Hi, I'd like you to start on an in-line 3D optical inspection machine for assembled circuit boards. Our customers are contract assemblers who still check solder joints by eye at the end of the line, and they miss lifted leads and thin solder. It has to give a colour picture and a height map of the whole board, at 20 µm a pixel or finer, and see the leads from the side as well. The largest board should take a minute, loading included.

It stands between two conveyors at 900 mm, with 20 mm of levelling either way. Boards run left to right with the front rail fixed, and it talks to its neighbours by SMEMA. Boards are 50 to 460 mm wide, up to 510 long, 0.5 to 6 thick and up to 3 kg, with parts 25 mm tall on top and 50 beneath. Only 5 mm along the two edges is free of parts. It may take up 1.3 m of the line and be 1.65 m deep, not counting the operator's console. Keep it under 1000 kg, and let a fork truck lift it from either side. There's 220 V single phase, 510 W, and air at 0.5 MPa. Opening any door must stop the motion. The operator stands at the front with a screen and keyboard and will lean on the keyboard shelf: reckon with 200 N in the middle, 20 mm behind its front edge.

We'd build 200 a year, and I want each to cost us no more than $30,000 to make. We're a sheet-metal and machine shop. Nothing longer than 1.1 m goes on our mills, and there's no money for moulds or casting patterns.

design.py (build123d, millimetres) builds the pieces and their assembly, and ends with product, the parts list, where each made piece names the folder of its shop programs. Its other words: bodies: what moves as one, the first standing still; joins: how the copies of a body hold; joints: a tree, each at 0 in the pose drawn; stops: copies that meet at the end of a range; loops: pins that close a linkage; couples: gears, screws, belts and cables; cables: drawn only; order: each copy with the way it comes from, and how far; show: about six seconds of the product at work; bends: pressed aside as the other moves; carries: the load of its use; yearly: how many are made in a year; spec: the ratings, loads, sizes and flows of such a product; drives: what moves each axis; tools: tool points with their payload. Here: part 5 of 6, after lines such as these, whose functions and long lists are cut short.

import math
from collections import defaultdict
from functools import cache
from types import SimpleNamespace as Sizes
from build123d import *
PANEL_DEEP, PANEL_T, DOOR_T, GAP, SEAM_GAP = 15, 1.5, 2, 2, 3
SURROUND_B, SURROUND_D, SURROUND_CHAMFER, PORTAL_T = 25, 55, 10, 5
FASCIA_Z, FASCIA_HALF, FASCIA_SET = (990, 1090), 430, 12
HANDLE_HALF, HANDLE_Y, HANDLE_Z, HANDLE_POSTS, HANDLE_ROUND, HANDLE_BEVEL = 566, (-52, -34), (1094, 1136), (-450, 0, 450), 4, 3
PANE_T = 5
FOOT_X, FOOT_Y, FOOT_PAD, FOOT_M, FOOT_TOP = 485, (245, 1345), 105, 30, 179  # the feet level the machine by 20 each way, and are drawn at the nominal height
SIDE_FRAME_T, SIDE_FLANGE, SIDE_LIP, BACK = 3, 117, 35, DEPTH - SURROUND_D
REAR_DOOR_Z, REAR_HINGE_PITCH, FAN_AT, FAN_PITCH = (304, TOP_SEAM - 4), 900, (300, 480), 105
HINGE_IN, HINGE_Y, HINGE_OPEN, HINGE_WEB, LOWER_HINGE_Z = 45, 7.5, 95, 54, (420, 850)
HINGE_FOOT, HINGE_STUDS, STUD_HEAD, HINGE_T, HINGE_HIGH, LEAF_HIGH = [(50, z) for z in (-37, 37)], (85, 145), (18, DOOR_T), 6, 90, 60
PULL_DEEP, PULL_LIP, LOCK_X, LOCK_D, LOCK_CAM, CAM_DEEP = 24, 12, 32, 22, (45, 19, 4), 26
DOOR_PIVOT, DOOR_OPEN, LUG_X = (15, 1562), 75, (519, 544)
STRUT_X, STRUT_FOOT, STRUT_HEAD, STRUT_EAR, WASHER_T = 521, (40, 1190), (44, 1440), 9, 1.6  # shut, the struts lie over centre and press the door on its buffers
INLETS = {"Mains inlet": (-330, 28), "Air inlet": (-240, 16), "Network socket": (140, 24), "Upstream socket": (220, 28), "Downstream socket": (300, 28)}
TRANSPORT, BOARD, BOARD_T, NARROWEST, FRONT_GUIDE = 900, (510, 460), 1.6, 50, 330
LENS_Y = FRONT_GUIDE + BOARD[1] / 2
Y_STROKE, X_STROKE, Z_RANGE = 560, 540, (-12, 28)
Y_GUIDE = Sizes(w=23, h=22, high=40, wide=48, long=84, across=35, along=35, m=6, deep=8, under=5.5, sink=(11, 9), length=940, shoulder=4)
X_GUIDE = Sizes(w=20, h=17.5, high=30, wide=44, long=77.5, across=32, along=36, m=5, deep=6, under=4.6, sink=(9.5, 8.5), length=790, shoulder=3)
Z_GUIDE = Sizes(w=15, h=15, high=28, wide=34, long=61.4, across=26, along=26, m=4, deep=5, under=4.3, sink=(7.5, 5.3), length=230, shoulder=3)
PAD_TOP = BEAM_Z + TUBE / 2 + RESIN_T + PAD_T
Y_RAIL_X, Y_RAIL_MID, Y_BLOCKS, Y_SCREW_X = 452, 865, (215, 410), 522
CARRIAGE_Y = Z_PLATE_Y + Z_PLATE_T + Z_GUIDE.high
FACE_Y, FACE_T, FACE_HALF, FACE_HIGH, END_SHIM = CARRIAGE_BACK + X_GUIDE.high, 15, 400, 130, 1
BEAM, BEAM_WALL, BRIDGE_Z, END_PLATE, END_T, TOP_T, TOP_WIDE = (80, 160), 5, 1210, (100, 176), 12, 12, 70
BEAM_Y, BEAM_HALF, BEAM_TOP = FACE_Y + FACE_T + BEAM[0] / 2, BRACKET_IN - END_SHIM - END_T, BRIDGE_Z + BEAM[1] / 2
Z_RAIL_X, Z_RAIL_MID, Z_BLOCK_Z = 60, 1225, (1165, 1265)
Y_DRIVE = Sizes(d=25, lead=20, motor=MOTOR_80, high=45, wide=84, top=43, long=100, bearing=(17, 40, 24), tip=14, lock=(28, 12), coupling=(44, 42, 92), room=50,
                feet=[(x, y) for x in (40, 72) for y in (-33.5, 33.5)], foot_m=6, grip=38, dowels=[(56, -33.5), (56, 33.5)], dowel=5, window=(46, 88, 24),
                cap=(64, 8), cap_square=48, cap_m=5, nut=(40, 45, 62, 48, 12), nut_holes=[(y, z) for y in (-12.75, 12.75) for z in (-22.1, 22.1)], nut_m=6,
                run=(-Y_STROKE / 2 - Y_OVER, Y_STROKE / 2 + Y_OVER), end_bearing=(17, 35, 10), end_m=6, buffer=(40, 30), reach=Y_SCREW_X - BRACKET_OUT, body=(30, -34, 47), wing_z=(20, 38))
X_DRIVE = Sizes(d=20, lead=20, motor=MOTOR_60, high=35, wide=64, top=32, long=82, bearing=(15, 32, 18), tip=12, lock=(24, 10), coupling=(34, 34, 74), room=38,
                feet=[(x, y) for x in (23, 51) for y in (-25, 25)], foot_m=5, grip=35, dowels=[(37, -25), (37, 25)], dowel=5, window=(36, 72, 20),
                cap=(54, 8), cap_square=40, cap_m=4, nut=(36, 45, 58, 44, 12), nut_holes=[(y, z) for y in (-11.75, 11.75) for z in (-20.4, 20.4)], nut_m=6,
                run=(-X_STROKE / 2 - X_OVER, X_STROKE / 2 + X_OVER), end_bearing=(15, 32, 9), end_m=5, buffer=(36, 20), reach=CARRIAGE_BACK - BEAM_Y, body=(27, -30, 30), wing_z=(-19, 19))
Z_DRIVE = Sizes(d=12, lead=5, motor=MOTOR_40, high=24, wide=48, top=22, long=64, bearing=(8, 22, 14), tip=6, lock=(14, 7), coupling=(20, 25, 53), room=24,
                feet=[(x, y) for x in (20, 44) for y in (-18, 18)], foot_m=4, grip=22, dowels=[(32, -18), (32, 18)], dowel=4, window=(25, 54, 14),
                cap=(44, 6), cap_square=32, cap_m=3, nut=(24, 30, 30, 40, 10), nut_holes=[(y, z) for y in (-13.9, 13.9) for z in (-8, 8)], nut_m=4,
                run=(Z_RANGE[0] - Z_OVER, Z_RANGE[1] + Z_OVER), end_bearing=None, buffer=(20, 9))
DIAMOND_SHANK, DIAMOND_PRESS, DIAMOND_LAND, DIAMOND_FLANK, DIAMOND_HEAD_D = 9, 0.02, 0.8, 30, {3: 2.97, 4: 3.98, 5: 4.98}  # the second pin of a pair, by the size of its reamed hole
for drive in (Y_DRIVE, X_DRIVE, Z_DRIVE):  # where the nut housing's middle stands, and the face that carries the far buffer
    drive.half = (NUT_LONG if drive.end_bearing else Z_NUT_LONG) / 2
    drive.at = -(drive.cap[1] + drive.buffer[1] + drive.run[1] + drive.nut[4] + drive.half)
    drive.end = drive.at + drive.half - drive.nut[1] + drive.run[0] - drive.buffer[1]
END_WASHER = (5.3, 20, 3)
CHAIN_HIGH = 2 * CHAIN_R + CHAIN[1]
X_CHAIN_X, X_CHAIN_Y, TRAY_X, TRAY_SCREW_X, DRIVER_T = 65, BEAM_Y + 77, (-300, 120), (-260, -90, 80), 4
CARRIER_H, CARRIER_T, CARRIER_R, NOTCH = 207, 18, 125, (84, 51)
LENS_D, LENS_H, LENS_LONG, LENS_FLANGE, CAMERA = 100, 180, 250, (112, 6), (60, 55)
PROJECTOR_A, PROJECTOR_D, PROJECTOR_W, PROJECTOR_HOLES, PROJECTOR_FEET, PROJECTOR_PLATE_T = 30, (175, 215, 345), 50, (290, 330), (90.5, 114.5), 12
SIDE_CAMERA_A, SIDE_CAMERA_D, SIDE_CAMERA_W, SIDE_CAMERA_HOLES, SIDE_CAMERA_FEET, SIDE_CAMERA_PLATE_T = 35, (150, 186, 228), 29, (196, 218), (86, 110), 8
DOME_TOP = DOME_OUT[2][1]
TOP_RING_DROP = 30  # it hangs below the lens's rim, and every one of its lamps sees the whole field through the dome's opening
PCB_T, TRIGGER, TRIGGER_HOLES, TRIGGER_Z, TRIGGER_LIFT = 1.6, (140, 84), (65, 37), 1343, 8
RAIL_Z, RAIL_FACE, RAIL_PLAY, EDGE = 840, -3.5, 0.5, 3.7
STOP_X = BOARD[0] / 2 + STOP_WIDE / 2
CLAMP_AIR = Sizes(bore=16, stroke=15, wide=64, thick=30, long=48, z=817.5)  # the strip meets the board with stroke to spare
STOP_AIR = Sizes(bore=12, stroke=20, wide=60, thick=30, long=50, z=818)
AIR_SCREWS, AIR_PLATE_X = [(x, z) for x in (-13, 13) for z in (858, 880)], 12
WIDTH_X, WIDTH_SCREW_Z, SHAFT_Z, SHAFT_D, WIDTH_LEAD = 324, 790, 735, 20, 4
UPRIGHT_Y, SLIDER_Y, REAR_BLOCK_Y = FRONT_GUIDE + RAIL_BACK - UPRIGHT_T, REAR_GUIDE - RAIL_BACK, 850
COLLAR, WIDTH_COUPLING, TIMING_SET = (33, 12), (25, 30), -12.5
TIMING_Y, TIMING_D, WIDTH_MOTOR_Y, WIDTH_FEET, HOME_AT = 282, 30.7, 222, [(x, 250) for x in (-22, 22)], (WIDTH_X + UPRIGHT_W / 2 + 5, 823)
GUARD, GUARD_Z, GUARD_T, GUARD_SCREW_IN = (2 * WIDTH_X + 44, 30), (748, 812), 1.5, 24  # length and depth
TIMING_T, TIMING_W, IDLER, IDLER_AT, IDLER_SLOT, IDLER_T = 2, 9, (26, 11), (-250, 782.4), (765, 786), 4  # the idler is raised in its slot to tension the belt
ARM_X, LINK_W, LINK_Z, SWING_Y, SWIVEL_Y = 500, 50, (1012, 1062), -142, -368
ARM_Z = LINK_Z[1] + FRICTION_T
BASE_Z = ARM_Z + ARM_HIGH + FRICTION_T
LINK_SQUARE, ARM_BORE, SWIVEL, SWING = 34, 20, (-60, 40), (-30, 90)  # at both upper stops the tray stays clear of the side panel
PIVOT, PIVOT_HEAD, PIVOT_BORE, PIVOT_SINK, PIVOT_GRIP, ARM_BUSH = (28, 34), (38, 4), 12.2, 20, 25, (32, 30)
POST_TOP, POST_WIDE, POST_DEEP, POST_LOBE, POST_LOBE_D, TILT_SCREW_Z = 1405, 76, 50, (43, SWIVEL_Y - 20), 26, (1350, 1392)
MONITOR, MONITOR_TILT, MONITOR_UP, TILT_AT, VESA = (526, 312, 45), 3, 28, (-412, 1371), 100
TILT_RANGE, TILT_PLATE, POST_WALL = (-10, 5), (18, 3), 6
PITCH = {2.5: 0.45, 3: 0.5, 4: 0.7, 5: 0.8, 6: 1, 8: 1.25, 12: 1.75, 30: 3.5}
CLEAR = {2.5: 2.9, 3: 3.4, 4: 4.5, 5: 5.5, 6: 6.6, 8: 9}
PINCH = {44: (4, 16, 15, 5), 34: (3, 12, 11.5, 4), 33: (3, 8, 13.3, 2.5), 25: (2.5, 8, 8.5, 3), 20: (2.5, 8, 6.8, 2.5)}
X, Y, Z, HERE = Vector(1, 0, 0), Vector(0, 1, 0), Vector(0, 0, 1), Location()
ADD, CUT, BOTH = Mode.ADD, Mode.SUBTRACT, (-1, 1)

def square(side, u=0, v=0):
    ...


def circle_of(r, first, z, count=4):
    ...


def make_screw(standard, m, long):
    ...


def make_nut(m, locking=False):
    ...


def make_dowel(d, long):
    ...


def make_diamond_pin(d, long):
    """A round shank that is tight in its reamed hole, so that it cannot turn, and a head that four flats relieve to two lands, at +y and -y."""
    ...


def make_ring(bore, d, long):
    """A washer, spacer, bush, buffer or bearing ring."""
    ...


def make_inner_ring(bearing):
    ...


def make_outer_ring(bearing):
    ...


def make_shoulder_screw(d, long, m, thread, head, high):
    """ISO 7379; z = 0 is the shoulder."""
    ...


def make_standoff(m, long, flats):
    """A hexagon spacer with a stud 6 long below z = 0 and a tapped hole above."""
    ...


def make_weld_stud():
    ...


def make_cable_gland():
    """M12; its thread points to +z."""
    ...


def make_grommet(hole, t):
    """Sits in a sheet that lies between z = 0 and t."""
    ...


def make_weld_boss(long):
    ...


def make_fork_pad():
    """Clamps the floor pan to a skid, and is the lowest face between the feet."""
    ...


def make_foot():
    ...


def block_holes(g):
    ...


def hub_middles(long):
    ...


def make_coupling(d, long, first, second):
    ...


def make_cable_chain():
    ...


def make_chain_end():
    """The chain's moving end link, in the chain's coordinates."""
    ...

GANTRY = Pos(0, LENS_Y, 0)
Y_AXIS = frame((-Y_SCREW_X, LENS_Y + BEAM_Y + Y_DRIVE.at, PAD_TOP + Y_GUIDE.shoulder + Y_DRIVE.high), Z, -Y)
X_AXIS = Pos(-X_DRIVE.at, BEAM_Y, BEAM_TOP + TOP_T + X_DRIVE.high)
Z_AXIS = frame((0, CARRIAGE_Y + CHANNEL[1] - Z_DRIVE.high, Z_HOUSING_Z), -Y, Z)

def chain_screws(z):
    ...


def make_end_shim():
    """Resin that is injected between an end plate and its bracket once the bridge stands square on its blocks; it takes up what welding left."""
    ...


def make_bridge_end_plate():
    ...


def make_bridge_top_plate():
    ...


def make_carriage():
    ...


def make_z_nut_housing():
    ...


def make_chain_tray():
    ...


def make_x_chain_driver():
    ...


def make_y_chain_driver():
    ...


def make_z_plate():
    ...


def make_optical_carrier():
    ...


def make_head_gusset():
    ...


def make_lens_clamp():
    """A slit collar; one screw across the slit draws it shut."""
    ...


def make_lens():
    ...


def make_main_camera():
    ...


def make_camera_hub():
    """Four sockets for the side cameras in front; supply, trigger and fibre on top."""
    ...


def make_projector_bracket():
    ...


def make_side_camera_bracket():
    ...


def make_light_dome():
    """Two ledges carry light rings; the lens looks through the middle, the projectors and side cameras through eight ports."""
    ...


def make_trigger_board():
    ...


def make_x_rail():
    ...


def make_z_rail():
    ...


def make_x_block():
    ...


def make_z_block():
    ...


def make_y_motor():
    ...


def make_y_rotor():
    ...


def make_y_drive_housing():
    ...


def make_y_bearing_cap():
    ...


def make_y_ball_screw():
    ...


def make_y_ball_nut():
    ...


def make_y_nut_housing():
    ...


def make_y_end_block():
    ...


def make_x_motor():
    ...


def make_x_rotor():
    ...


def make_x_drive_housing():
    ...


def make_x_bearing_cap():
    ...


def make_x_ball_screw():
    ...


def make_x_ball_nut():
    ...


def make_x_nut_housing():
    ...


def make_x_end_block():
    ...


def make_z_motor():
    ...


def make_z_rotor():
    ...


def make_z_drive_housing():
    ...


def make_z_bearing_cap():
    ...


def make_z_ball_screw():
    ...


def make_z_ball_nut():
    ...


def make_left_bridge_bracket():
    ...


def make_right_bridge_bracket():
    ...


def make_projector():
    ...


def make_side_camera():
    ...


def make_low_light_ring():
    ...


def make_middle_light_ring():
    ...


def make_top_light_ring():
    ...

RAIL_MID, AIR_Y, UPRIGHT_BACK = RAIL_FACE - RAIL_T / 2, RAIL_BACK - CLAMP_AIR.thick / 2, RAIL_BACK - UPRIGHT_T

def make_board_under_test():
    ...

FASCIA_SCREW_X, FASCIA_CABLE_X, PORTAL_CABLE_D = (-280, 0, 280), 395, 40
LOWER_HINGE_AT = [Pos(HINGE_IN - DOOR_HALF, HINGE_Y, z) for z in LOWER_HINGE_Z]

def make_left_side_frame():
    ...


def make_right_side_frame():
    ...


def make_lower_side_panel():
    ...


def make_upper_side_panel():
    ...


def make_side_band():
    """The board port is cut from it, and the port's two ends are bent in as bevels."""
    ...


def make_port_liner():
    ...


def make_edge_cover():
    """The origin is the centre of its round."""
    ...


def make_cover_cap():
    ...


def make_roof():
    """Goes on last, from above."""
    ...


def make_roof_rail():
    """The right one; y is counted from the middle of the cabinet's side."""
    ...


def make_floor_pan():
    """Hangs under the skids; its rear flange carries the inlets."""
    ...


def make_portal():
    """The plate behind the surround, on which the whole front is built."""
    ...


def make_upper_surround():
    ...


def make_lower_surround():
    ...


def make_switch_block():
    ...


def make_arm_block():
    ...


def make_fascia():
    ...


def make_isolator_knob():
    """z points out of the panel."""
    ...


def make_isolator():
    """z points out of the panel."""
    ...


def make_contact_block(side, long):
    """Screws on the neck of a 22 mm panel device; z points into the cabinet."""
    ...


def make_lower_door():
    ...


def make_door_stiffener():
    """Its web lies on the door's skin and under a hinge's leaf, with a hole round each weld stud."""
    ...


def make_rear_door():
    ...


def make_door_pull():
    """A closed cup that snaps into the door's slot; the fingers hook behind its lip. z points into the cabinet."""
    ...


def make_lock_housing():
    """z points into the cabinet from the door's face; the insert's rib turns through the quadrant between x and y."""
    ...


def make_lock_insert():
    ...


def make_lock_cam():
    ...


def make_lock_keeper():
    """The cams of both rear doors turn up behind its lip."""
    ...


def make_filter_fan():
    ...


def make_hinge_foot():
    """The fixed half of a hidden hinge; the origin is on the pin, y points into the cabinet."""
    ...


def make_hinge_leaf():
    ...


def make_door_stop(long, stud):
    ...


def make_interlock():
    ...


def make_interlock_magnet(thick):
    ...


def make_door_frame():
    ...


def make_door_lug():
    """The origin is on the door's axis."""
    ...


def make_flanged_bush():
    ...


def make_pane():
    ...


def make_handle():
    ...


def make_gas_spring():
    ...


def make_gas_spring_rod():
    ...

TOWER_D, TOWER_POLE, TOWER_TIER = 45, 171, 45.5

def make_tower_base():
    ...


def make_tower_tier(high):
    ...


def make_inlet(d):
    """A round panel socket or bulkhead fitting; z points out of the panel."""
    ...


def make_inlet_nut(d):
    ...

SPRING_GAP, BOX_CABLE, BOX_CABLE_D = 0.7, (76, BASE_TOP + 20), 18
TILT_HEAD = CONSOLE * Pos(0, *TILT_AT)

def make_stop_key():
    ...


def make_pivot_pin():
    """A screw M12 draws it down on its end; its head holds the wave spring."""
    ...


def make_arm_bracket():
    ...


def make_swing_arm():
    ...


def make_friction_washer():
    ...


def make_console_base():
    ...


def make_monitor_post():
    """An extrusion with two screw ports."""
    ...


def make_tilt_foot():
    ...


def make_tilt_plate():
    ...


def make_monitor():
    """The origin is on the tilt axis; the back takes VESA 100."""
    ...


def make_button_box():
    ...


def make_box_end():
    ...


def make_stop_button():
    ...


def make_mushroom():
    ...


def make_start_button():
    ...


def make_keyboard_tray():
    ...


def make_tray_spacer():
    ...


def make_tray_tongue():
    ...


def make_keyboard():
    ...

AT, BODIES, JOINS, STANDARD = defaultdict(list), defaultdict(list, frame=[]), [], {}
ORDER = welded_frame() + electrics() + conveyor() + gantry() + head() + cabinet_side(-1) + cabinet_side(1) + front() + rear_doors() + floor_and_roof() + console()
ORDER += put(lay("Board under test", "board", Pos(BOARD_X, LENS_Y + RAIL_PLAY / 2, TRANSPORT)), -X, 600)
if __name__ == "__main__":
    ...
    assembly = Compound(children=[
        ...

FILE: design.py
        AT["Bridge top plate"][0] * make_bridge_top_plate(),  # Bridge top plate-1
        *[at * make_bridge_end_plate() for at in AT["Bridge end plate"]],  # Bridge end plate
        *[at * make_end_shim() for at in AT["End shim"]],  # End shim
        *[at * make_x_rail() for at in AT["X rail"]],  # X rail
        *[at * make_x_block() for at in AT["X block"]],  # X block
        AT["Left bridge bracket"][0] * make_left_bridge_bracket(),  # Left bridge bracket-1
        AT["Right bridge bracket"][0] * make_right_bridge_bracket(),  # Right bridge bracket-1
        AT["Y ball screw"][0] * make_y_ball_screw(),  # Y ball screw-1
        AT["Y ball nut"][0] * make_y_ball_nut(),  # Y ball nut-1
        *[at * make_ring(Y_DRIVE.d + 2, *Y_DRIVE.buffer) for at in AT["Y buffer"]],  # Y buffer
        AT["Y bearing cap"][0] * make_y_bearing_cap(),  # Y bearing cap-1
        AT["Y thrust bearing outer ring"][0] * make_outer_ring(Y_DRIVE.bearing),  # Y thrust bearing outer ring-1
        AT["Y thrust bearing inner ring"][0] * make_inner_ring(Y_DRIVE.bearing),  # Y thrust bearing inner ring-1
        AT["Y lock nut"][0] * make_ring(Y_DRIVE.bearing[0], *Y_DRIVE.lock),  # Y lock nut-1
        AT["Y drive housing"][0] * make_y_drive_housing(),  # Y drive housing-1
        AT["Y coupling"][0] * make_coupling(Y_DRIVE.coupling[0], Y_DRIVE.coupling[2] - Y_DRIVE.coupling[1], Y_DRIVE.tip, Y_DRIVE.motor.shaft[0]),  # Y coupling-1
        AT["Y motor"][0] * make_y_motor(),  # Y motor-1
        AT["Y rotor"][0] * make_y_rotor(),  # Y rotor-1
        AT["Y nut housing"][0] * make_y_nut_housing(),  # Y nut housing-1
        AT["Y end block"][0] * make_y_end_block(),  # Y end block-1
        AT["Y end bearing outer ring"][0] * make_outer_ring(Y_DRIVE.end_bearing),  # Y end bearing outer ring-1
        AT["Y end bearing inner ring"][0] * make_inner_ring(Y_DRIVE.end_bearing),  # Y end bearing inner ring-1
        AT["Carriage"][0] * make_carriage(),  # Carriage-1
        AT["X ball screw"][0] * make_x_ball_screw(),  # X ball screw-1
        AT["X ball nut"][0] * make_x_ball_nut(),  # X ball nut-1
        *[at * make_ring(X_DRIVE.d + 2, *X_DRIVE.buffer) for at in AT["X buffer"]],  # X buffer
        AT["X bearing cap"][0] * make_x_bearing_cap(),  # X bearing cap-1
        AT["X thrust bearing outer ring"][0] * make_outer_ring(X_DRIVE.bearing),  # X thrust bearing outer ring-1
        AT["X thrust bearing inner ring"][0] * make_inner_ring(X_DRIVE.bearing),  # X thrust bearing inner ring-1
        AT["X lock nut"][0] * make_ring(X_DRIVE.bearing[0], *X_DRIVE.lock),  # X lock nut-1
        AT["X drive housing"][0] * make_x_drive_housing(),  # X drive housing-1
        AT["X coupling"][0] * make_coupling(X_DRIVE.coupling[0], X_DRIVE.coupling[2] - X_DRIVE.coupling[1], X_DRIVE.tip, X_DRIVE.motor.shaft[0]),  # X coupling-1
        AT["X motor"][0] * make_x_motor(),  # X motor-1
        AT["X rotor"][0] * make_x_rotor(),  # X rotor-1
        AT["X nut housing"][0] * make_x_nut_housing(),  # X nut housing-1
        AT["X end block"][0] * make_x_end_block(),  # X end block-1
        AT["X end bearing outer ring"][0] * make_outer_ring(X_DRIVE.end_bearing),  # X end bearing outer ring-1
        AT["X end bearing inner ring"][0] * make_inner_ring(X_DRIVE.end_bearing),  # X end bearing inner ring-1
        *[at * make_z_rail() for at in AT["Z rail"]],  # Z rail
        *[at * make_z_block() for at in AT["Z block"]],  # Z block
        AT["Z ball screw"][0] * make_z_ball_screw(),  # Z ball screw-1
        AT["Z ball nut"][0] * make_z_ball_nut(),  # Z ball nut-1
        *[at * make_ring(Z_DRIVE.d + 2, *Z_DRIVE.buffer) for at in AT["Z buffer"]],  # Z buffer
        AT["End washer"][0] * make_ring(*END_WASHER),  # End washer-1
        AT["Z bearing cap"][0] * make_z_bearing_cap(),  # Z bearing cap-1
        AT["Z thrust bearing outer ring"][0] * make_outer_ring(Z_DRIVE.bearing),  # Z thrust bearing outer ring-1
        AT["Z thrust bearing inner ring"][0] * make_inner_ring(Z_DRIVE.bearing),  # Z thrust bearing inner ring-1
        AT["Z lock nut"][0] * make_ring(Z_DRIVE.bearing[0], *Z_DRIVE.lock),  # Z lock nut-1
        AT["Z drive housing"][0] * make_z_drive_housing(),  # Z drive housing-1
        AT["Z coupling"][0] * make_coupling(Z_DRIVE.coupling[0], Z_DRIVE.coupling[2] - Z_DRIVE.coupling[1], Z_DRIVE.tip, Z_DRIVE.motor.shaft[0]),  # Z coupling-1
        AT["Z motor"][0] * make_z_motor(),  # Z motor-1
        AT["Z rotor"][0] * make_z_rotor(),  # Z rotor-1
        AT["Z nut housing"][0] * make_z_nut_housing(),  # Z nut housing-1
        *[at * make_cable_chain() for at in AT["Cable chain"]],  # Cable chain
        *[at * make_chain_end() for at in AT["Chain end"]],  # Chain end
        AT["Y chain driver"][0] * make_y_chain_driver(),  # Y chain driver-1
        AT["Chain tray"][0] * make_chain_tray(),  # Chain tray-1
        AT["X chain driver"][0] * make_x_chain_driver(),  # X chain driver-1
        AT["Z plate"][0] * make_z_plate(),  # Z plate-1
        *[at * make_head_gusset() for at in AT["Head gusset"]],  # Head gusset
        *[at * make_standoff(3, TRIGGER_LIFT, 5.5) for at in AT["Board spacer"]],  # Board spacer
        AT["Trigger board"][0] * make_trigger_board(),  # Trigger board-1
        AT["Camera hub"][0] * make_camera_hub(),  # Camera hub-1
        AT["Optical carrier"][0] * make_optical_carrier(),  # Optical carrier-1
        *[at * make_projector_bracket() for at in AT["Projector bracket"]],  # Projector bracket
        *[at * make_projector() for at in AT["Projector"]],  # Projector
        AT["Top light ring"][0] * make_top_light_ring(),  # Top light ring-1
        *[at * make_standoff(3, TOP_RING_DROP, 5.5) for at in AT["Ring spacer"]],  # Ring spacer
        *[at * make_side_camera_bracket() for at in AT["Side camera bracket"]],  # Side camera bracket
        *[at * make_side_camera() for at in AT["Side camera"]],  # Side camera
        AT["Light dome"][0] * make_light_dome(),  # Light dome-1
        AT["Middle light ring"][0] * make_middle_light_ring(),  # Middle light ring-1
        AT["Low light ring"][0] * make_low_light_ring(),  # Low light ring-1
        *[at * make_standoff(4, CARRIER_H - DOME_TOP, 8) for at in AT["Dome spacer"]],  # Dome spacer
        AT["Lens clamp"][0] * make_lens_clamp(),  # Lens clamp-1
        AT["Lens"][0] * make_lens(),  # Lens-1
        AT["Main camera"][0] * make_main_camera(),  # Main camera-1
        AT["Left side frame"][0] * make_left_side_frame(),  # Left side frame-1
        *[at * make_lower_side_panel() for at in AT["Lower side panel"]],  # Lower side panel
        *[at * make_weld_boss(PANEL_DEEP - PANEL_T) for at in AT["Weld spacer"]],  # Weld spacer
        *[at * make_side_band() for at in AT["Side band"]],  # Side band
        *[at * make_port_liner() for at in AT["Port liner"]],  # Port liner
        *[at * make_upper_side_panel() for at in AT["Upper side panel"]],  # Upper side panel
        *[at * make_edge_cover() for at in AT["Edge cover"]],  # Edge cover
        *[at * make_cover_cap() for at in AT["Cover cap"]],  # Cover cap
        *[at * make_roof_rail() for at in AT["Roof rail"]],  # Roof rail
        AT["Right side frame"][0] * make_right_side_frame(),  # Right side frame-1
        *[at * make_ring(5.3, 18, SIDE_FRAME_T) for at in AT["Magnet spacer"]],  # Magnet spacer
        *[at * make_door_stop(SURROUND_D - DOOR_T, 11) for at in AT["Door magnet"]],  # Door magnet
        *[at * make_filter_fan() for at in AT["Filter fan"]],  # Filter fan
        *[at * make_door_pull() for at in AT["Door pull"]],  # Door pull
        *[at * make_lock_housing() for at in AT["Lock housing"]],  # Lock housing
        *[at * make_lock_insert() for at in AT["Lock insert"]],  # Lock insert
        *[at * make_lock_cam() for at in AT["Lock cam"]],  # Lock cam
        *[at * make_inlet_nut(LOCK_D) for at in AT["Inlet nut M22"]],  # Inlet nut M22
        AT["Lock keeper"][0] * make_lock_keeper(),  # Lock keeper-1
        *[at * make_interlock_magnet(8) for at in AT["Thick interlock magnet"]],  # Thick interlock magnet
        *[at * make_interlock() for at in AT["Interlock"]],  # Interlock
        *[at * make_hinge_foot() for at in AT["Hinge foot"]],  # Hinge foot
        *[at * make_hinge_leaf() for at in AT["Hinge leaf"]],  # Hinge leaf
        *[at * make_rear_door() for at in AT["Rear door"]],  # Rear door
        *[at * make_weld_stud() for at in AT["Weld stud"]],  # Weld stud
        AT["Floor pan"][0] * make_floor_pan(),  # Floor pan-1
        AT["Mains inlet"][0] * make_inlet(28),  # Mains inlet-1
        *[at * make_inlet_nut(28) for at in AT["Inlet nut M28"]],  # Inlet nut M28
        AT["Air inlet"][0] * make_inlet(16),  # Air inlet-1
        AT["Inlet nut M16"][0] * make_inlet_nut(16),  # Inlet nut M16-1
        AT["Network socket"][0] * make_inlet(24),  # Network socket-1
        AT["Inlet nut M24"][0] * make_inlet_nut(24),  # Inlet nut M24-1
        AT["Upstream socket"][0] * make_inlet(28),  # Upstream socket-1
        AT["Downstream socket"][0] * make_inlet(28),  # Downstream socket-1
        AT["Roof"][0] * make_roof(),  # Roof-1
        AT["Tower base"][0] * make_tower_base(),  # Tower base-1
        AT["Green lamp"][0] * make_tower_tier(TOWER_TIER),  # Green lamp-1
        AT["Amber lamp"][0] * make_tower_tier(TOWER_TIER),  # Amber lamp-1
        AT["Red lamp"][0] * make_tower_tier(TOWER_TIER),  # Red lamp-1
        AT["Tower cap"][0] * make_tower_tier(12),  # Tower cap-1
        AT["Cable gland"][0] * make_cable_gland(),  # Cable gland-1
        *[at * make_foot() for at in AT["Foot"]],  # Foot
        *[at * make_fork_pad() for at in AT["Fork pad"]],  # Fork pad
        AT["Portal"][0] * make_portal(),  # Portal-1
        *[at * make_grommet(PORTAL_CABLE_D, PORTAL_T) for at in AT["Portal grommet"]],  # Portal grommet
        AT["Switch block"][0] * make_switch_block(),  # Switch block-1
        AT["Isolator knob"][0] * make_isolator_knob(),  # Isolator knob-1
        AT["Isolator"][0] * make_isolator(),  # Isolator-1
        AT["Arm block"][0] * make_arm_block(),  # Arm block-1
        *[at * make_ring(14, ARM_BORE + 0.04, 10) for at in AT["Cord grip"]],  # Cord grip
        AT["Arm bracket"][0] * make_arm_bracket(),  # Arm bracket-1
        AT["Upper surround"][0] * make_upper_surround(),  # Upper surround-1
        AT["Lower surround"][0] * make_lower_surround(),  # Lower surround-1
        AT["Fascia"][0] * make_fascia(),  # Fascia-1
        *[at * make_weld_boss(SURROUND_D - FASCIA_SET - PANEL_T) for at in AT["Fascia spacer"]],  # Fascia spacer
        AT["Push latch"][0] * make_door_stop(SURROUND_D - DOOR_T, PORTAL_T),  # Push latch-1
        *[at * make_door_stop(SURROUND_D - PANE_T - DOOR_T, PORTAL_T) for at in AT["Door buffer"]],  # Door buffer
        AT["Lower door"][0] * make_lower_door(),  # Lower door-1
        *[at * make_door_stiffener() for at in AT["Door stiffener"]],  # Door stiffener
        AT["Door frame"][0] * make_door_frame(),  # Door frame-1
        *[at * make_door_lug() for at in AT["Door lug"]],  # Door lug
        *[at * make_flanged_bush() for at in AT["Flanged bush"]],  # Flanged bush
        AT["Pane"][0] * make_pane(),  # Pane-1
        AT["Interlock magnet"][0] * make_interlock_magnet(3),  # Interlock magnet-1
        *[at * make_ring(CLEAR[5], 16, PANE_T - HANDLE_Y[1]) for at in AT["Handle spacer"]],  # Handle spacer
        AT["Handle"][0] * make_handle(),  # Handle-1
        *[at * make_ring(6.4, 12, WASHER_T) for at in AT["Washer M6"]],  # Washer M6
        *[at * make_ring(8.2, 12, 5) for at in AT["Short sleeve"]],  # Short sleeve
        *[at * make_gas_spring() for at in AT["Gas spring"]],  # Gas spring
        *[at * make_gas_spring_rod() for at in AT["Gas spring rod"]],  # Gas spring rod
        *[at * make_shoulder_screw(8, 16, 6, 11, 13, 5.5) for at in AT["Short pivot screw"]],  # Short pivot screw
        *[at * make_ring(8.2, 12, 19) for at in AT["Long sleeve"]],  # Long sleeve
        *[at * make_shoulder_screw(8, 30, 6, 11, 13, 5.5) for at in AT["Long pivot screw"]],  # Long pivot screw
        AT["Button box"][0] * make_button_box(),  # Button box-1
        *[at * make_box_end() for at in AT["Box end"]],  # Box end
        AT["Box grommet"][0] * make_grommet(BOX_CABLE_D, DOOR_T),  # Box grommet-1
        AT["Stop button"][0] * make_stop_button(),  # Stop button-1
        AT["Mushroom"][0] * make_mushroom(),  # Mushroom-1
        AT["Start button"][0] * make_start_button(),  # Start button-1
        *[at * make_contact_block(28, 26) for at in AT["Button contacts"]],  # Button contacts
        AT["Console base"][0] * make_console_base(),  # Console base-1
        *[at * make_stop_key() for at in AT["Stop key"]],  # Stop key
        AT["Monitor post"][0] * make_monitor_post(),  # Monitor post-1
        AT["Tray spacer"][0] * make_tray_spacer(),  # Tray spacer-1
        AT["Keyboard tray"][0] * make_keyboard_tray(),  # Keyboard tray-1
        AT["Tray tongue"][0] * make_tray_tongue(),  # Tray tongue-1
        *[at * make_friction_washer() for at in AT["Friction washer"]],  # Friction washer
        AT["Swing arm"][0] * make_swing_arm(),  # Swing arm-1
        *[at * make_ring(PIVOT[0] + 0.02, ARM_BUSH[0] + 0.04, ARM_BUSH[1]) for at in AT["Arm bush"]],  # Arm bush
        *[at * make_ring(28.5, 37, 0.5) for at in AT["Wave spring"]],  # Wave spring
        *[at * make_pivot_pin() for at in AT["Pivot pin"]],  # Pivot pin
        AT["Monitor"][0] * make_monitor(),  # Monitor-1
        AT["Tilt plate"][0] * make_tilt_plate(),  # Tilt plate-1
        AT["Tilt foot"][0] * make_tilt_foot(),  # Tilt foot-1
        AT["Keyboard"][0] * make_keyboard(),  # Keyboard-1
        AT["Board under test"][0] * make_board_under_test(),  # Board under test-1
        *[at * make_screw("ISO4762", 8, 12) for at in AT["Cap screw M8x12"]],  # Cap screw M8x12
        *[at * make_screw("ISO4762", 4, 8) for at in AT["Cap screw M4x8"]],  # Cap screw M4x8
        *[at * make_screw("ISO7380", 4, 5) for at in AT["Button screw M4x5"]],  # Button screw M4x5
        *[at * make_screw("ISO4762", 6, 12) for at in AT["Cap screw M6x12"]],  # Cap screw M6x12
        *[at * make_screw("ISO4762", 4, 16) for at in AT["Cap screw M4x16"]],  # Cap screw M4x16
        *[at * make_screw("ISO4762", 5, 20) for at in AT["Cap screw M5x20"]],  # Cap screw M5x20
        *[at * make_screw("ISO4762", 3, 8) for at in AT["Cap screw M3x8"]],  # Cap screw M3x8
        *[at * make_screw("ISO4026", 6, 16) for at in AT["Set screw M6x16"]],  # Set screw M6x16
        *[at * make_dowel(8, 24) for at in AT["Dowel 8x24"]],  # Dowel 8x24
        *[at * make_screw("ISO4026", 4, 5) for at in AT["Set screw M4x5"]],  # Set screw M4x5
        *[at * make_screw("ISO10642", 6, 30) for at in AT["Countersunk screw M6x30"]],  # Countersunk screw M6x30
        *[at * make_screw("ISO4762", 5, 12) for at in AT["Cap screw M5x12"]],  # Cap screw M5x12
        *[at * make_nut(6, True) for at in AT["Lock nut M6"]],  # Lock nut M6
        *[at * make_screw("ISO7380", 4, 8) for at in AT["Button screw M4x8"]],  # Button screw M4x8
        *[at * make_screw("ISO4762", 4, 10) for at in AT["Cap screw M4x10"]],  # Cap screw M4x10
        *[at * make_screw("ISO4762", 3, 20) for at in AT["Cap screw M3x20"]],  # Cap screw M3x20
        *[at * make_screw("ISO4762", 2.5, 8) for at in AT["Cap screw M2.5x8"]],  # Cap screw M2.5x8
        *[at * make_screw("ISO4762", 3, 16) for at in AT["Cap screw M3x16"]],  # Cap screw M3x16

        *[at * make_nut(5, True) for at in AT["Lock nut M5"]],  # Lock nut M5
        *[at * make_screw("ISO4026", 4, 6) for at in AT["Set screw M4x6"]],  # Set screw M4x6
        *[at * make_screw("ISO4762", 4, 14) for at in AT["Cap screw M4x14"]],  # Cap screw M4x14
        *[at * make_screw("ISO10642", 4, 20) for at in AT["Countersunk screw M4x20"]],  # Countersunk screw M4x20
        *[at * make_screw("ISO4762", 4, 40) for at in AT["Cap screw M4x40"]],  # Cap screw M4x40
        *[at * make_screw("ISO7380", 4, 10) for at in AT["Button screw M4x10"]],  # Button screw M4x10
        *[at * make_screw("ISO7380", 4, 20) for at in AT["Button screw M4x20"]],  # Button screw M4x20
        *[at * make_screw("ISO4762", 3, 25) for at in AT["Cap screw M3x25"]],  # Cap screw M3x25
        *[at * make_screw("ISO4762", 6, 30) for at in AT["Cap screw M6x30"]],  # Cap screw M6x30
        *[at * make_screw("ISO4762", 8, 30) for at in AT["Cap screw M8x30"]],  # Cap screw M8x30
        *[at * make_dowel(6, 30) for at in AT["Dowel 6x30"]],  # Dowel 6x30
        *[at * make_screw("ISO4026", 8, 20) for at in AT["Set screw M8x20"]],  # Set screw M8x20
        *[at * make_screw("ISO4762", 8, 20) for at in AT["Cap screw M8x20"]],  # Cap screw M8x20
        *[at * make_screw("ISO4762", 6, 25) for at in AT["Cap screw M6x25"]],  # Cap screw M6x25
        *[at * make_screw("ISO4762", 8, 40) for at in AT["Cap screw M8x40"]],  # Cap screw M8x40
        *[at * make_dowel(8, 60) for at in AT["Dowel 8x60"]],  # Dowel 8x60
        *[at * make_screw("ISO4762", 6, 20) for at in AT["Cap screw M6x20"]],  # Cap screw M6x20
        *[at * make_dowel(5, 16) for at in AT["Dowel 5x16"]],  # Dowel 5x16
        *[at * make_diamond_pin(5, 16) for at in AT["Diamond pin 5x16"]],  # Diamond pin 5x16
        *[at * make_screw("ISO4762", 6, 50) for at in AT["Cap screw M6x50"]],  # Cap screw M6x50
        *[at * make_screw("ISO4762", 6, 45) for at in AT["Cap screw M6x45"]],  # Cap screw M6x45
        *[at * make_screw("ISO4762", 4, 12) for at in AT["Cap screw M4x12"]],  # Cap screw M4x12
        *[at * make_screw("ISO4762", 3, 12) for at in AT["Cap screw M3x12"]],  # Cap screw M3x12
        *[at * make_screw("ISO4762", 5, 16) for at in AT["Cap screw M5x16"]],  # Cap screw M5x16
        *[at * make_screw("ISO4762", 5, 45) for at in AT["Cap screw M5x45"]],  # Cap screw M5x45
        *[at * make_screw("ISO4762", 4, 20) for at in AT["Cap screw M4x20"]],  # Cap screw M4x20
        *[at * make_dowel(4, 16) for at in AT["Dowel 4x16"]],  # Dowel 4x16
        *[at * make_diamond_pin(4, 16) for at in AT["Diamond pin 4x16"]],  # Diamond pin 4x16
        *[at * make_screw("ISO4762", 4, 30) for at in AT["Cap screw M4x30"]],  # Cap screw M4x30
        *[at * make_screw("ISO4762", 5, 10) for at in AT["Cap screw M5x10"]],  # Cap screw M5x10
        *[at * make_screw("ISO7380", 3, 6) for at in AT["Button screw M3x6"]],  # Button screw M3x6
        *[at * make_dowel(5, 20) for at in AT["Dowel 5x20"]],  # Dowel 5x20
        *[at * make_diamond_pin(5, 20) for at in AT["Diamond pin 5x20"]],  # Diamond pin 5x20
        *[at * make_dowel(3, 16) for at in AT["Dowel 3x16"]],  # Dowel 3x16
        *[at * make_diamond_pin(3, 16) for at in AT["Diamond pin 3x16"]],  # Diamond pin 3x16
        *[at * make_screw("ISO4762", 4, 25) for at in AT["Cap screw M4x25"]],  # Cap screw M4x25
        *[at * make_screw("ISO7380", 3, 8) for at in AT["Button screw M3x8"]],  # Button screw M3x8
        *[at * make_screw("ISO4762", 3, 14) for at in AT["Cap screw M3x14"]],  # Cap screw M3x14
        AT["Cap screw M5x30"][0] * make_screw("ISO4762", 5, 30),  # Cap screw M5x30-1
        *[at * make_screw("ISO7380", 5, 12) for at in AT["Button screw M5x12"]],  # Button screw M5x12
        *[at * make_screw("ISO7380", 5, 10) for at in AT["Button screw M5x10"]],  # Button screw M5x10
        *[at * make_screw("ISO10642", 4, 10) for at in AT["Countersunk screw M4x10"]],  # Countersunk screw M4x10
        *[at * make_screw("ISO4762", 6, 35) for at in AT["Cap screw M6x35"]],  # Cap screw M6x35
        *[at * make_screw("ISO7380", 4, 45) for at in AT["Button screw M4x45"]],  # Button screw M4x45
        *[at * make_screw("ISO4762", 5, 50) for at in AT["Cap screw M5x50"]],  # Cap screw M5x50
        *[at * make_screw("ISO10642", 5, 16) for at in AT["Countersunk screw M5x16"]],  # Countersunk screw M5x16
        *[at * make_nut(5) for at in AT["Nut M5"]],  # Nut M5
        *[at * make_screw("ISO4762", 6, 110) for at in AT["Cap screw M6x110"]],  # Cap screw M6x110
        *[at * make_screw("ISO4762", 6, 10) for at in AT["Cap screw M6x10"]],  # Cap screw M6x10
        *[at * make_screw("ISO7380", 4, 12) for at in AT["Button screw M4x12"]],  # Button screw M4x12
        *[at * make_screw("ISO7380", 5, 8) for at in AT["Button screw M5x8"]],  # Button screw M5x8
        *[at * make_screw("ISO4762", 5, 14) for at in AT["Cap screw M5x14"]],  # Cap screw M5x14
        *[at * make_screw("ISO10642", 6, 16) for at in AT["Countersunk screw M6x16"]],  # Countersunk screw M6x16
        *[at * make_screw("ISO10642", 3, 20) for at in AT["Countersunk screw M3x20"]],  # Countersunk screw M3x20
        *[at * make_screw("ISO7380", 6, 30) for at in AT["Button screw M6x30"]],  # Button screw M6x30
        *[at * make_screw("ISO4762", 12, 40) for at in AT["Cap screw M12x40"]],  # Cap screw M12x40
    ])


# ================================================================ the product
S235, DC01, AL, PROFILE, STAINLESS = "mild steel S235", "steel DC01", "aluminium 6061-T6", "aluminium 6063-T6", "stainless steel 304"
WHITE, SILVER, GREY, DARK, BLACK, BLUE = "#eceff2 paint", "#b6b8ba paint", "#a9abae paint", "#3a3c3e paint", "#232323 paint", "#4f66a6 paint"
ANODISED = "black anodised"
MADE = {
    (S235, DARK): ["Sill", "Corner post", "Strut", "Side tube", "Cross tube", "Bearer", "Y beam", "Foot boss", "Skid", "Fork pad", "Portal lug", "Left side frame", "Right side frame",
                   "Bridge tube", "Bridge end plate", "Bridge face plate", "Bridge top plate", "Door lug"],
    (S235, "blackened steel"): ["Left rail plate", "Right rail plate"],
    (S235, SILVER): ["Portal"],
    (S235, WHITE): ["Box end"],
    (S235, "zinc steel"): ["Width motor bracket", "Chain tray", "X chain driver", "Y chain driver", "Sensor bracket", "Computer shelf", "Electrical plate", "Idler bracket", "Lock keeper", "Roof rail"],
    ("steel C45", "blackened steel"): ["Pivot pin", "Stop key"],
    (DC01, WHITE): ["Lower side panel", "Upper side panel", "Lower door", "Door stiffener", "Rear door", "Roof", "Button box"],
    (DC01, GREY): ["Side band", "Port liner", "Floor pan"],
    (DC01, SILVER): ["Keyboard tray"],
    (DC01, BLACK): ["Fascia"],
    (DC01, "zinc steel"): ["Belt guard", "Guard back"],
    (DC01, DARK): ["Door frame"],
    (STAINLESS, STAINLESS): ["Clamp lip", "Clamp strip", "Stop finger"],
    (AL, "aluminium"): ["Deck", "Left bridge bracket", "Right bridge bracket", "Carriage", "Upright", "Rear block", "Slider", "Roller", "Drive pulley", "Y end block", "X end block", "Tray spacer", "Tray tongue", "Console base"]
    + [f"{axis} {piece}" for axis in "YXZ" for piece in ("drive housing", "bearing cap", "nut housing")],
    (AL, ANODISED): ["Z plate", "Optical carrier", "Head gusset", "Lens clamp", "Projector bracket", "Side camera bracket", "Light dome", "Conveyor rail", "Arm bracket", "Swing arm"],
    (PROFILE, ANODISED): ["Edge guide", "Belt bed"],
    (AL, DARK): ["Switch block", "Arm block"],
    (PROFILE, SILVER): ["Upper surround", "Lower surround"],
    (PROFILE, "#cfd2d5 paint"): ["Edge cover"],
    ("aluminium 5052-H32", "#cfd2d5 paint"): ["Cover cap"],
    (PROFILE, BLUE): ["Handle"],
    (PROFILE, BLACK): ["Monitor post"],
    ("acrylic", "#1d1e1f plastic"): ["Pane"],
    ("acetal (POM)", "black plastic"): ["Friction washer"],
    ("FR4", "black"): ["Low light ring", "Middle light ring", "Top light ring"],
    ("FR4", "green"): ["Trigger board"],
}


def thread(d, spots, way, deep, male=False, pitch=None):
    return [{"male": male, "d": d, "pitch": pitch or PITCH[d], "from": list(Vector(p)), "to": list(Vector(p) + way * deep)} for p in spots]


def pinch_threads(d, middles):
    m, long, x, head = PINCH[d]
    return thread(m, [(x, -0.5, z) for z in middles], -Y, long - head)


def bought(what, finish, grams=None, threads=None, material="steel", **more):
    return {"bought": what, "finish": finish, "material": material, **({"grams": grams} if grams else {}), **({"threads": threads} if threads else {}), **more}


def plastic(what, colour, grams=None, threads=None, **more):
    return bought(what, colour + " plastic", grams, threads, "ABS", **more)


def axis_parts(a, size, g, k, motor, thrust, grams):
    """What is bought for one servo axis; grams: rail, block, screw, nut, motor, rotor."""
    rails, screw = f"profile rail guide HGH{size}CA, rail {g.length} long", f"ground ball screw {k.d} x {k.lead} C5 with flanged nut, ends machined"
    bore, lock = k.bearing[0], k.lock[1]
    parts = {"rail": bought(rails, "steel", grams[0]), "block": bought(rails, "steel", grams[1], thread(g.m, block_holes(g), -Z, g.deep)),
             "ball screw": bought(screw, "steel", grams[2], thread(bore, [(0, 0, k.bearing[2])], Z, lock + 2, True, 1) + thread(5, [(0, 0, k.end)] * (not k.end_bearing), Z, 11)), "ball nut": bought(screw, "steel", grams[3]),
             "motor": bought(motor, BLACK, grams[4]), "rotor": bought(motor, "steel", grams[5]),
             "thrust bearing outer ring": bought(f"angular contact bearing pair {thrust} DF", "steel"), "thrust bearing inner ring": bought(f"angular contact bearing pair {thrust} DF", "steel"),
             "lock nut": bought(f"precision lock nut M{bore}x1", "blackened steel", None, thread(bore, [ORIGIN], Z, lock, pitch=1)),
             "coupling": bought(f"clamping disc coupling {k.coupling[0]}, bores {k.tip} and {k.motor.shaft[0]}", "aluminium", None, pinch_threads(k.coupling[0], hub_middles(k.coupling[2] - k.coupling[1])), "aluminium"),
             "buffer": bought(f"polyurethane ring buffer {k.buffer[0]} x {k.buffer[1]}, 90 Shore A", "black rubber", material="TPU")}
    return {f"{a} {name}": facts for name, facts in parts.items()}


def rings(name, number):
    return {f"{name} {ring} ring": {"bought": f"BEARING {number}"} for ring in ("outer", "inner")}


ORIGIN = (0, 0, 0)
STEPPER, TOWER, HINGE, STRUT = "stepper motor NEMA 23, 1.2 Nm, 2.8 A", "tower light 45, three tiers, 24 V 3 W", "heavy concealed hinge, 95 degrees with stop", "gas spring 6/15, 150 N, eye ends"
CLAMP_CYLINDER, STOP_CYLINDER = (f"guided air cylinder {c.bore} x {c.stroke} with reed switches" for c in (CLAMP_AIR, STOP_AIR))
TILT, ISOLATOR, MUSHROOM, CHAIN_NAME = "monitor tilt head VESA 100, torque hinge 5 Nm", "rotary isolator switch, 2 poles, 230 V 20 A, front mounting, clip-on knob plate", "emergency stop button 22, two NC contacts", "cable chain 22 x 44, R55, with end brackets and strain relief"
NECK = thread(22, [ORIGIN], -Z, 12, True, 1)
RESIN, LOCK = "steel-filled epoxy levelling compound", "quarter-turn lock 22 for a double-bit key, with friction O-ring"
BOUGHT = {
    **axis_parts("Y", 25, Y_GUIDE, Y_DRIVE, "AC servo motor 750 W 220 V, 2.39 Nm, 4 A, 17-bit encoder", 7203, (3020, 510, 2860, 450, 2100, 700)),
    **axis_parts("X", 20, X_GUIDE, X_DRIVE, "AC servo motor 400 W 220 V, 1.27 Nm, 2.6 A, 17-bit encoder", 7002, (1750, 300, 1790, 380, 1000, 350)),
    **axis_parts("Z", 15, Z_GUIDE, Z_DRIVE, "AC servo motor 100 W 220 V, 0.32 Nm, 1.1 A, 17-bit encoder, 24 V brake", 708, (335, 180, 120, 120, 560, 130)),
    **rings("Y end bearing", 6003), **rings("X end bearing", 6002), **rings("Width bearing", 6000), **rings("Roller bearing", 625),
    "Foot": bought("levelling foot 105, M30 stem", DARK, 2100, thread(FOOT_M, [(0, 0, 82)], Z, FOOT_TOP - 82, True)),
    "Computer": bought("industrial computer 4U, 220 V 250 W, with graphics card, capture card with two fibre ports, motion card and RS-485 port", BLACK, 18000),
    "Mains filter": bought("mains filter 250 V 16 A", "zinc steel", 600), "Power supply": bought("power supply 220 V to 24 V 15 A", "aluminium", 1100),
    "Stepper driver": bought("stepper driver 24 V 4.2 A", BLACK, 280), "Y servo drive": plastic("servo drive 750 W 220 V, 16 A peak, with safe torque off and dynamic brake", "#55585c", 1500),
    "Servo drive": plastic("servo drive 400 W 220 V, 10 A peak, with safe torque off and dynamic brake", "#55585c", 900), "Interface module": plastic("input and output module of the motion card, 24 V, 32 in, 16 out", "#2f6f45", 350),
    "Valve block": bought("solenoid valve block, two 5/2 valves, 24 V 2 W", "aluminium", 450), "Air regulator": bought("filter regulator with lockable shut-off and pressure switch, 0.5 MPa", "aluminium", 600),
    "Dump valve": bought("3/2 exhaust solenoid valve with soft start, 24 V 2 W, open to air without current", "aluminium", 400), "Brake relay": plastic("interface relay, coil 24 V 10 mA, contact 6 A, with suppressor", "grey", 50),
    "Hat rail": bought("top-hat rail 35 x 7.5", "zinc steel"), "Breaker": plastic("circuit breaker, 2 poles, 230 V C10", "white", 240), "Terminal block": plastic("terminal block, 10 ways, 24 A", "grey", 120),
    "Contactor": plastic("contactor 230 V 12 A, coil 24 V with suppressor", "grey", 330), "Safety relay": plastic("safety relay, two channels, 24 V, with instant and delayed contacts", "yellow", 320),
    "Fuse block": plastic("fuse terminal block 24 V with fuses T8A, T5A, two T2A and two T1A", "grey", 130),
    "Lead screw": bought("lead screw Tr16 x 4 with bronze nut, ends machined", "steel"), "Lead nut": bought("lead screw Tr16 x 4 with bronze nut, ends machined", "brass", material="phosphor bronze"),
    "Resin bed": bought(RESIN, "grey plastic", material="resin"), "End shim": bought(RESIN, "grey plastic", material="resin"),
    "Deck shim": bought("laminated shim 9 x 30 x 2, in layers of 0.05", "steel"), "End washer": bought("shaft end washer 5.3 x 20 x 3", "blackened steel"),
    "Idler wheel": bought("stud-type belt idler 26 x 11, M6", "steel"), "Idler stud": bought("stud-type belt idler 26 x 11, M6", "steel", None, thread(6, [(0, 0, UPRIGHT_Y - TIMING_Y)], Z, 15, True)),
    "Ball bushing": bought("flanged linear ball bushing LMF20L", "steel", 260), "Guide shaft": bought("hardened ground shaft 20 h6", "chrome"), "Shaft collar": bought("clamping shaft collar 20", "blackened steel", None, pinch_threads(COLLAR[0], [COLLAR[1] / 2])),
    "Timing pulley": bought("timing pulley HTD 5M, 20 teeth, bore 10", "aluminium", None, thread(4, [(0, 10, TIMING_SET)], -Y, 5), "aluminium"), "Timing belt": bought("timing belt HTD 1400-5M-9", "black rubber", material="rubber CR"),
    "Width coupling": bought("clamping jaw coupling 25, bores 8 and 10", "aluminium", None, pinch_threads(WIDTH_COUPLING[0], hub_middles(WIDTH_COUPLING[1])), "aluminium"), "Stepper": bought(STEPPER, BLACK, 520), "Stepper rotor": bought(STEPPER, "steel", 180),
    "Roller screw": bought("extra-low head screw M5x30", "steel", None, thread(5, [ORIGIN], -Z, 30, True)), "Shim": bought("shim ring 5 x 8 x 1.5", "steel"), "Washer M5": {"bought": "ISO7089 M5"}, "Washer M6": {"bought": "ISO7089 M6"},
    "Edge belt": bought("endless antistatic flat belt 3.5 x 1", "#2f5d3a plastic", material="rubber NBR"),  # it slips at about 25 N, so it needs no guard
    "Clamp cylinder": bought(CLAMP_CYLINDER, "aluminium", 200), "Clamp piston": bought(CLAMP_CYLINDER, "steel", 110, thread(4, [(s * AIR_PLATE_X, AIR_Y, CLAMP_AIR.z) for s in BOTH], Z, 8)),
    "Stop cylinder": bought(STOP_CYLINDER, "aluminium", 210), "Stop piston": bought(STOP_CYLINDER, "steel", 110, thread(4, [(s * AIR_PLATE_X, AIR_Y, STOP_AIR.z) for s in BOTH], Z, 8)),
    "Board sensor": plastic("photoelectric sensor 24 V with background suppression, range 250", "black", 20), "Proximity switch": plastic("inductive proximity switch 24 V, side sensing, range 4", "orange", 10),
    "Cable chain": bought(CHAIN_NAME, "black plastic", 350, material="PA6"), "Chain end": bought(CHAIN_NAME, "zinc steel", 110, thread(4, chain_screws(CHAIN_HIGH), Z, DRIVER_T)),
    "Lens": bought("telecentric lens, field 66 x 53, seating flange, M42 mount", ANODISED, 2400, thread(42, [(0, 0, LENS_LONG)], Z, 5, True, 1), "aluminium"),
    "Main camera": bought("colour camera 12 MP, 24 V 8 W, fibre link", "#8a1f1f paint", 320, thread(42, [ORIGIN], Z, 8, pitch=1), "aluminium"),
    "Projector": bought("DLP fringe projector 24 V 12 W, steps through its stored patterns on a trigger", BLACK, 520, thread(4, [(0, PROJECTOR_W / 2, d) for d in PROJECTOR_HOLES], -Y, 10), "aluminium"),
    **{f"Diamond pin {d}x{long}": bought(f"diamond locating pin, hardened and ground to 0/-0.005, shank {d + DIAMOND_PRESS:g} x {DIAMOND_SHANK}, head {DIAMOND_HEAD_D[d]} x {long - DIAMOND_SHANK}", "steel")
       for d, long in ((3, 16), (4, 16), (5, 16), (5, 20))},
    "Side camera": bought("side camera 5 MP with lens, 3 W, powered and triggered by its data lead", BLACK, 150, thread(3, [(0, SIDE_CAMERA_W / 2, d) for d in SIDE_CAMERA_HOLES], -Y, 7.5), "aluminium"),
    "Dome spacer": bought("hexagon spacer M4 x 115", "steel", None, thread(4, [ORIGIN], -Z, 6, True) + thread(4, [(0, 0, CARRIER_H - DOME_TOP)], -Z, 14)),
    "Ring spacer": bought("hexagon spacer M3 x 30", "steel", None, thread(3, [ORIGIN], -Z, 6, True) + thread(3, [(0, 0, TOP_RING_DROP)], -Z, 14)),
    "Camera hub": bought("camera hub, four powered ports, trigger input, fibre link, 24 V 4 W", BLACK, 180, material="aluminium"),
    "Guard spacer": bought("hexagon spacer M4 x 30", "steel", None, thread(4, [ORIGIN], -Z, 6, True) + thread(4, [(0, 0, GUARD[1])], -Z, 14)),
    "Board spacer": bought("hexagon spacer M3 x 8", "brass", None, thread(3, [ORIGIN], -Z, 6, True) + thread(3, [(0, 0, TRIGGER_LIFT)], -Z, 7), "brass"),
    "Weld spacer": bought("flanged weld boss M5 x 13.5", "steel", None, thread(5, [(0, 0, PANEL_DEEP - PANEL_T)], -Z, 12)),
    "Fascia spacer": bought("flanged weld boss M5 x 41.5", "steel", None, thread(5, [(0, 0, SURROUND_D - FASCIA_SET - PANEL_T)], -Z, 12)),
    "Earth stud": bought("earth weld stud M5 with toothed lock washer, ring lug and nut", "steel"), "Cable gland": plastic("cable gland M12", "black", 5, thread(12, [ORIGIN], Z, 8, True, 1.5)),
    "Screwed earth stud": bought("earth stud M5 with M4 foot, toothed lock washer, ring lug and nut", "zinc steel", None, thread(4, [ORIGIN], -Z, 6, True)),
    "Weld stud": bought("flanged weld bolt M5x12", "steel", None, thread(5, [(0, 0, STUD_HEAD[1])], Z, 12, True)),
    **{name: bought(what, "steel" if "Air" in name else "black plastic", 40, thread(INLETS[name][1], [ORIGIN], -Z, 22, True, 1.5)) for name, what in
       (("Mains inlet", "mains inlet socket 250 V 16 A with earth"), ("Air inlet", "bulkhead push-in fitting for 8 mm tube"), ("Network socket", "panel socket RJ45"),
        ("Upstream socket", "SMEMA socket, 14 pins, upstream"), ("Downstream socket", "SMEMA socket, 14 pins, downstream"))},
    **{f"Inlet nut M{d}": bought(f"panel nut M{d}x1.5", "brass", None, thread(d, [ORIGIN], Z, 5, pitch=1.5), "brass") for d in [d for _, d in INLETS.values()] + [LOCK_D]},
    "Lock housing": bought(LOCK, "chrome", 45, thread(LOCK_D, [(0, 0, DOOR_T)], Z, 20, True, 1.5), "zinc"), "Lock cam": bought("cam 45 x 4 for a quarter-turn lock", "zinc steel"),
    "Lock insert": bought(LOCK, "chrome", 25, thread(5, [(0, 0, CAM_DEEP + LOCK_CAM[2] - 0.2)], -Z, 10), "zinc"),
    "Tower base": bought(TOWER, "#e2e4e6 paint", 260, thread(4, circle_of(22, 90, 0, 3), Z, 7) + thread(12, [ORIGIN], Z, 10, pitch=1.5), "aluminium"), "Green lamp": plastic(TOWER, "#1f8a3c", 45), "Amber lamp": plastic(TOWER, "#f58a2a", 45),
    "Red lamp": plastic(TOWER, "#b5222c", 45), "Tower cap": plastic(TOWER, "#e2e4e6", 10),
    "Hinge foot": bought(HINGE, "zinc steel"), "Hinge leaf": bought(HINGE, "zinc steel"),
    "Isolator knob": plastic(ISOLATOR, "#3a3c3e", 60), "Isolator": plastic(ISOLATOR, "black", 110),
    "Door magnet": bought("magnetic door stop M5, 40 N", "steel", 60, thread(5, [ORIGIN], -Z, 11, True)), "Magnet spacer": bought("spacer 5.3 x 18 x 3", "steel"),
    "Door buffer": bought("door stop with rubber face, M5", "black rubber", 45, thread(5, [ORIGIN], -Z, PORTAL_T, True)),
    "Push latch": bought("magnetic push-to-open door latch M5, 50 N, push 2", "steel", 60, thread(5, [ORIGIN], -Z, PORTAL_T, True)), "Door pull": plastic("snap-in recessed pull 90 x 36 with finger lip", "black"),
    "Interlock": plastic("coded magnetic safety switch 24 V, two channels, range 10", "red", 60), "Interlock magnet": plastic("coded magnet 3 thick, self-adhesive", "red", 8),
    "Thick interlock magnet": plastic("coded magnet 8 thick, self-adhesive", "red", 15),
    "Flanged bush": bought("flanged bronze bush 8 x 10 x 25", "brass", material="sintered bronze"), "Arm bush": bought("bronze bush 28 x 32 x 30", "brass", material="sintered bronze"),
    "Handle spacer": bought("spacer 5.5 x 16 x 39", BLACK, material="aluminium"), "Short sleeve": bought("spacer 8.2 x 12 x 5", "black plastic", material="PA6"), "Long sleeve": bought("spacer 8.2 x 12 x 19", "black plastic", material="PA6"),
    "Gas spring": bought(STRUT, BLACK, 110), "Gas spring rod": bought(STRUT, "chrome", 60),
    "Short pivot screw": bought("shoulder screw ISO 7379 8 x 16, M6", "blackened steel", None, thread(6, [ORIGIN], -Z, 11, True)),
    "Long pivot screw": bought("shoulder screw ISO 7379 8 x 30, M6", "blackened steel", None, thread(6, [ORIGIN], -Z, 11, True)),
    "Wave spring": bought("wave spring washer 28.5 x 37 x 0.5, free height 2.5, 300 N at 0.7", "steel", material="spring steel"),
    "Portal grommet": bought("cable grommet for a hole of 40 in 5", "black rubber", material="rubber NBR"), "Box grommet": bought("cable grommet for a hole of 18 in 2", "black rubber", material="rubber NBR"),
    "Cord grip": bought("slit cord grip bush 20 for three cables", "black rubber", material="rubber NBR"),
    "Filter fan": plastic("filter fan 120, 24 V 5 W", "black", 320, thread(4, [(x, y, 0) for x, y in square(FAN_PITCH)], Z, 12)),
    "Stop button": bought(MUSHROOM, "aluminium", 25, NECK), "Mushroom": plastic(MUSHROOM, "#d3262a", 15), "Start button": bought("push button switch 22, 24 V", "aluminium", 25, NECK),
    "Button contacts": plastic("contact block for a 22 mm button", "black", 20, thread(22, [ORIGIN], Z, 12, pitch=1)),
    "Monitor": plastic("monitor 22 inch, 24 V 25 W", "#1e1e1e", 3400, thread(4, [(x, -sum(TILT_PLATE), z) for x, z in square(VESA)], -Y, 10)),
    "Tilt plate": bought(TILT, BLACK, 300), "Tilt foot": bought(TILT, BLACK, 150, thread(5, [(0, SWIVEL_Y - POST_DEEP / 2 - TILT_AT[0], z - TILT_AT[1]) for z in TILT_SCREW_Z], -Y, 6)),
    "Keyboard": plastic("wireless keyboard with number pad and pointing stick", "#f0f1f3", 550),
    "Board under test": bought("assembled circuit board 510 x 460", "#1f6b3a plastic", 1200, material="FR4", prop=True),
}
PIECES = {name: {"folder": name.lower().replace(" ", "_"), "material": material, "finish": finish} for (material, finish), names in MADE.items() for name in names}
for name in ("Upper side panel", "Rear door", "Roof"):
    PIECES[name]["inside"] = BLACK  # keeps stray light from the cameras
PIECES |= BOUGHT | {name: {"bought": what} for name, what in STANDARD.items()}


def joint(name, kind, on, at, axis, span=None, moves=None, **more):
    return {"name": name, "type": kind, "on": on, "moves": moves or name, "at": list(Vector(at)), "axis": list(axis), **({"range": list(span)} if span else {}), **more}


def stop(name, at, *between):
    return {"joint": name, "at": at, "between": list(between)}


def screw_thrust(newton_metres, lead, efficiency=0.9):
    return round(newton_metres * 2000 * math.pi / lead * efficiency)


JOINTS = [joint("y", "slide", "frame", (Y_RAIL_X, LENS_Y + BEAM_Y, PAD_TOP), Y, (-Y_STROKE / 2, Y_STROKE / 2), "bridge"),
          joint("x", "slide", "bridge", (0, LENS_Y + FACE_Y, BRIDGE_Z), X, (-X_STROKE / 2, X_STROKE / 2), "carriage"),
          joint("z", "slide", "carriage", (0, LENS_Y + CARRIAGE_Y, Z_RAIL_MID), Z, Z_RANGE, "head"),
          joint("width", "slide", "frame", (WIDTH_X, SLIDER_Y, SHAFT_Z), Y, (NARROWEST - BOARD[1], 0), "rear rail"),
          joint("board stop", "slide", "frame", (STOP_X, FRONT_GUIDE + AIR_Y, RAIL_Z), Z, (0, STOP_AIR.stroke)),
          joint("upper door", "hinge", "frame", (0, *DOOR_PIVOT), -X, (0, DOOR_OPEN), after={"swing": SWING[1]}, holds_by=["Gas spring-1", "Gas spring rod-1"]),
          joint("lower door", "hinge", "frame", LOWER_HINGE_AT[0].position, -Z, (0, HINGE_OPEN), holds_by="hand"),  # its latch holds it shut, as their magnets do the rear doors
          joint("swing", "hinge", "frame", (ARM_X, SWING_Y, ARM_Z), Z, SWING, "arm", holds_by=["Friction washer-2", "Swing arm-1"]),
          joint("swivel", "hinge", "arm", (ARM_X, SWIVEL_Y, BASE_Z), Z, SWIVEL, "console", holds_by=["Friction washer-1", "Swing arm-1"]),
          joint("tilt", "hinge", "console", TILT_HEAD.position, X, TILT_RANGE, "monitor", holds_by=["Tilt foot-1", "Tilt plate-1"])]
COUPLES, LOOPS, DRIVES = [], [], []
STOPS = [stop("upper door", 0, "Door frame-1", "Door buffer-1"), stop("upper door", DOOR_OPEN, "Gas spring rod-1", "Gas spring-1"), stop("lower door", 0, "Lower door-1", "Push latch-1"),
         stop("lower door", HINGE_OPEN, "Hinge leaf-1", "Hinge foot-1"), *(stop("tilt", angle, "Tilt plate-1", "Tilt foot-1") for angle in TILT_RANGE),
         stop("width", 0, "Ball bushing-1", "Shaft collar-1"), stop("width", NARROWEST - BOARD[1], "Ball bushing-1", "Shaft collar-2"),
         *(stop("swing", angle, "Swing arm-1", "Stop key-2") for angle in SWING), *(stop("swivel", angle, "Stop key-1", "Swing arm-1") for angle in SWIVEL)]
for a, k, at, on, torque, speed in (("Y", Y_DRIVE, Y_AXIS, "frame", 2.39, 830), ("X", X_DRIVE, GANTRY * X_AXIS, "bridge", 1.27, 830), ("Z", Z_DRIVE, GANTRY * Z_AXIS, "carriage", 0.32, 50)):
    JOINTS.append(joint(a.lower() + " screw", "hinge", on, at.position, {"Y": Y, "X": X, "Z": Z}[a]))
    COUPLES.append({"follows": a.lower() + " screw", "drive": a.lower(), "ratio": -360 / k.lead, "between": [a + " ball screw-1", a + " ball nut-1"], "unit": True})
    DRIVES.append({"joint": a.lower(), "by": [a + " motor-1", a + " rotor-1"], "rated": screw_thrust(torque, k.lead), "peak": screw_thrust(3 * torque, k.lead), "speed": speed, "brake": a == "Z"})
JOINTS += [joint(f"width screw {k + 1}", "hinge", "frame", (s * WIDTH_X, UPRIGHT_Y, WIDTH_SCREW_Z), Y) for k, s in enumerate(BOTH)] + [joint("idler", "hinge", "frame", (IDLER_AT[0], TIMING_Y, IDLER_AT[1]), Y)]
COUPLES += [{"follows": "width screw 2", "drive": "width", "ratio": -360 / WIDTH_LEAD, "between": ["Lead screw-2", "Lead nut-2"], "unit": True},
            {"follows": "width screw 1", "drive": "width screw 2", "between": ["Timing pulley-1", "Timing pulley-2"], "belt": "Timing belt-1"},
            {"follows": "idler", "drive": "width screw 2", "between": ["Idler wheel-1", "Timing pulley-2"], "belt": "Timing belt-1", "crossed": True}]
DRIVES += [{"joint": "width", "by": ["Stepper-3", "Stepper rotor-3"], "rated": screw_thrust(0.8, WIDTH_LEAD, 0.35), "peak": screw_thrust(1.2, WIDTH_LEAD, 0.35), "speed": 20},
           {"joint": "board stop", "by": ["Stop cylinder-1", "Stop piston-1"], "rated": 31, "peak": 37, "speed": 100}]
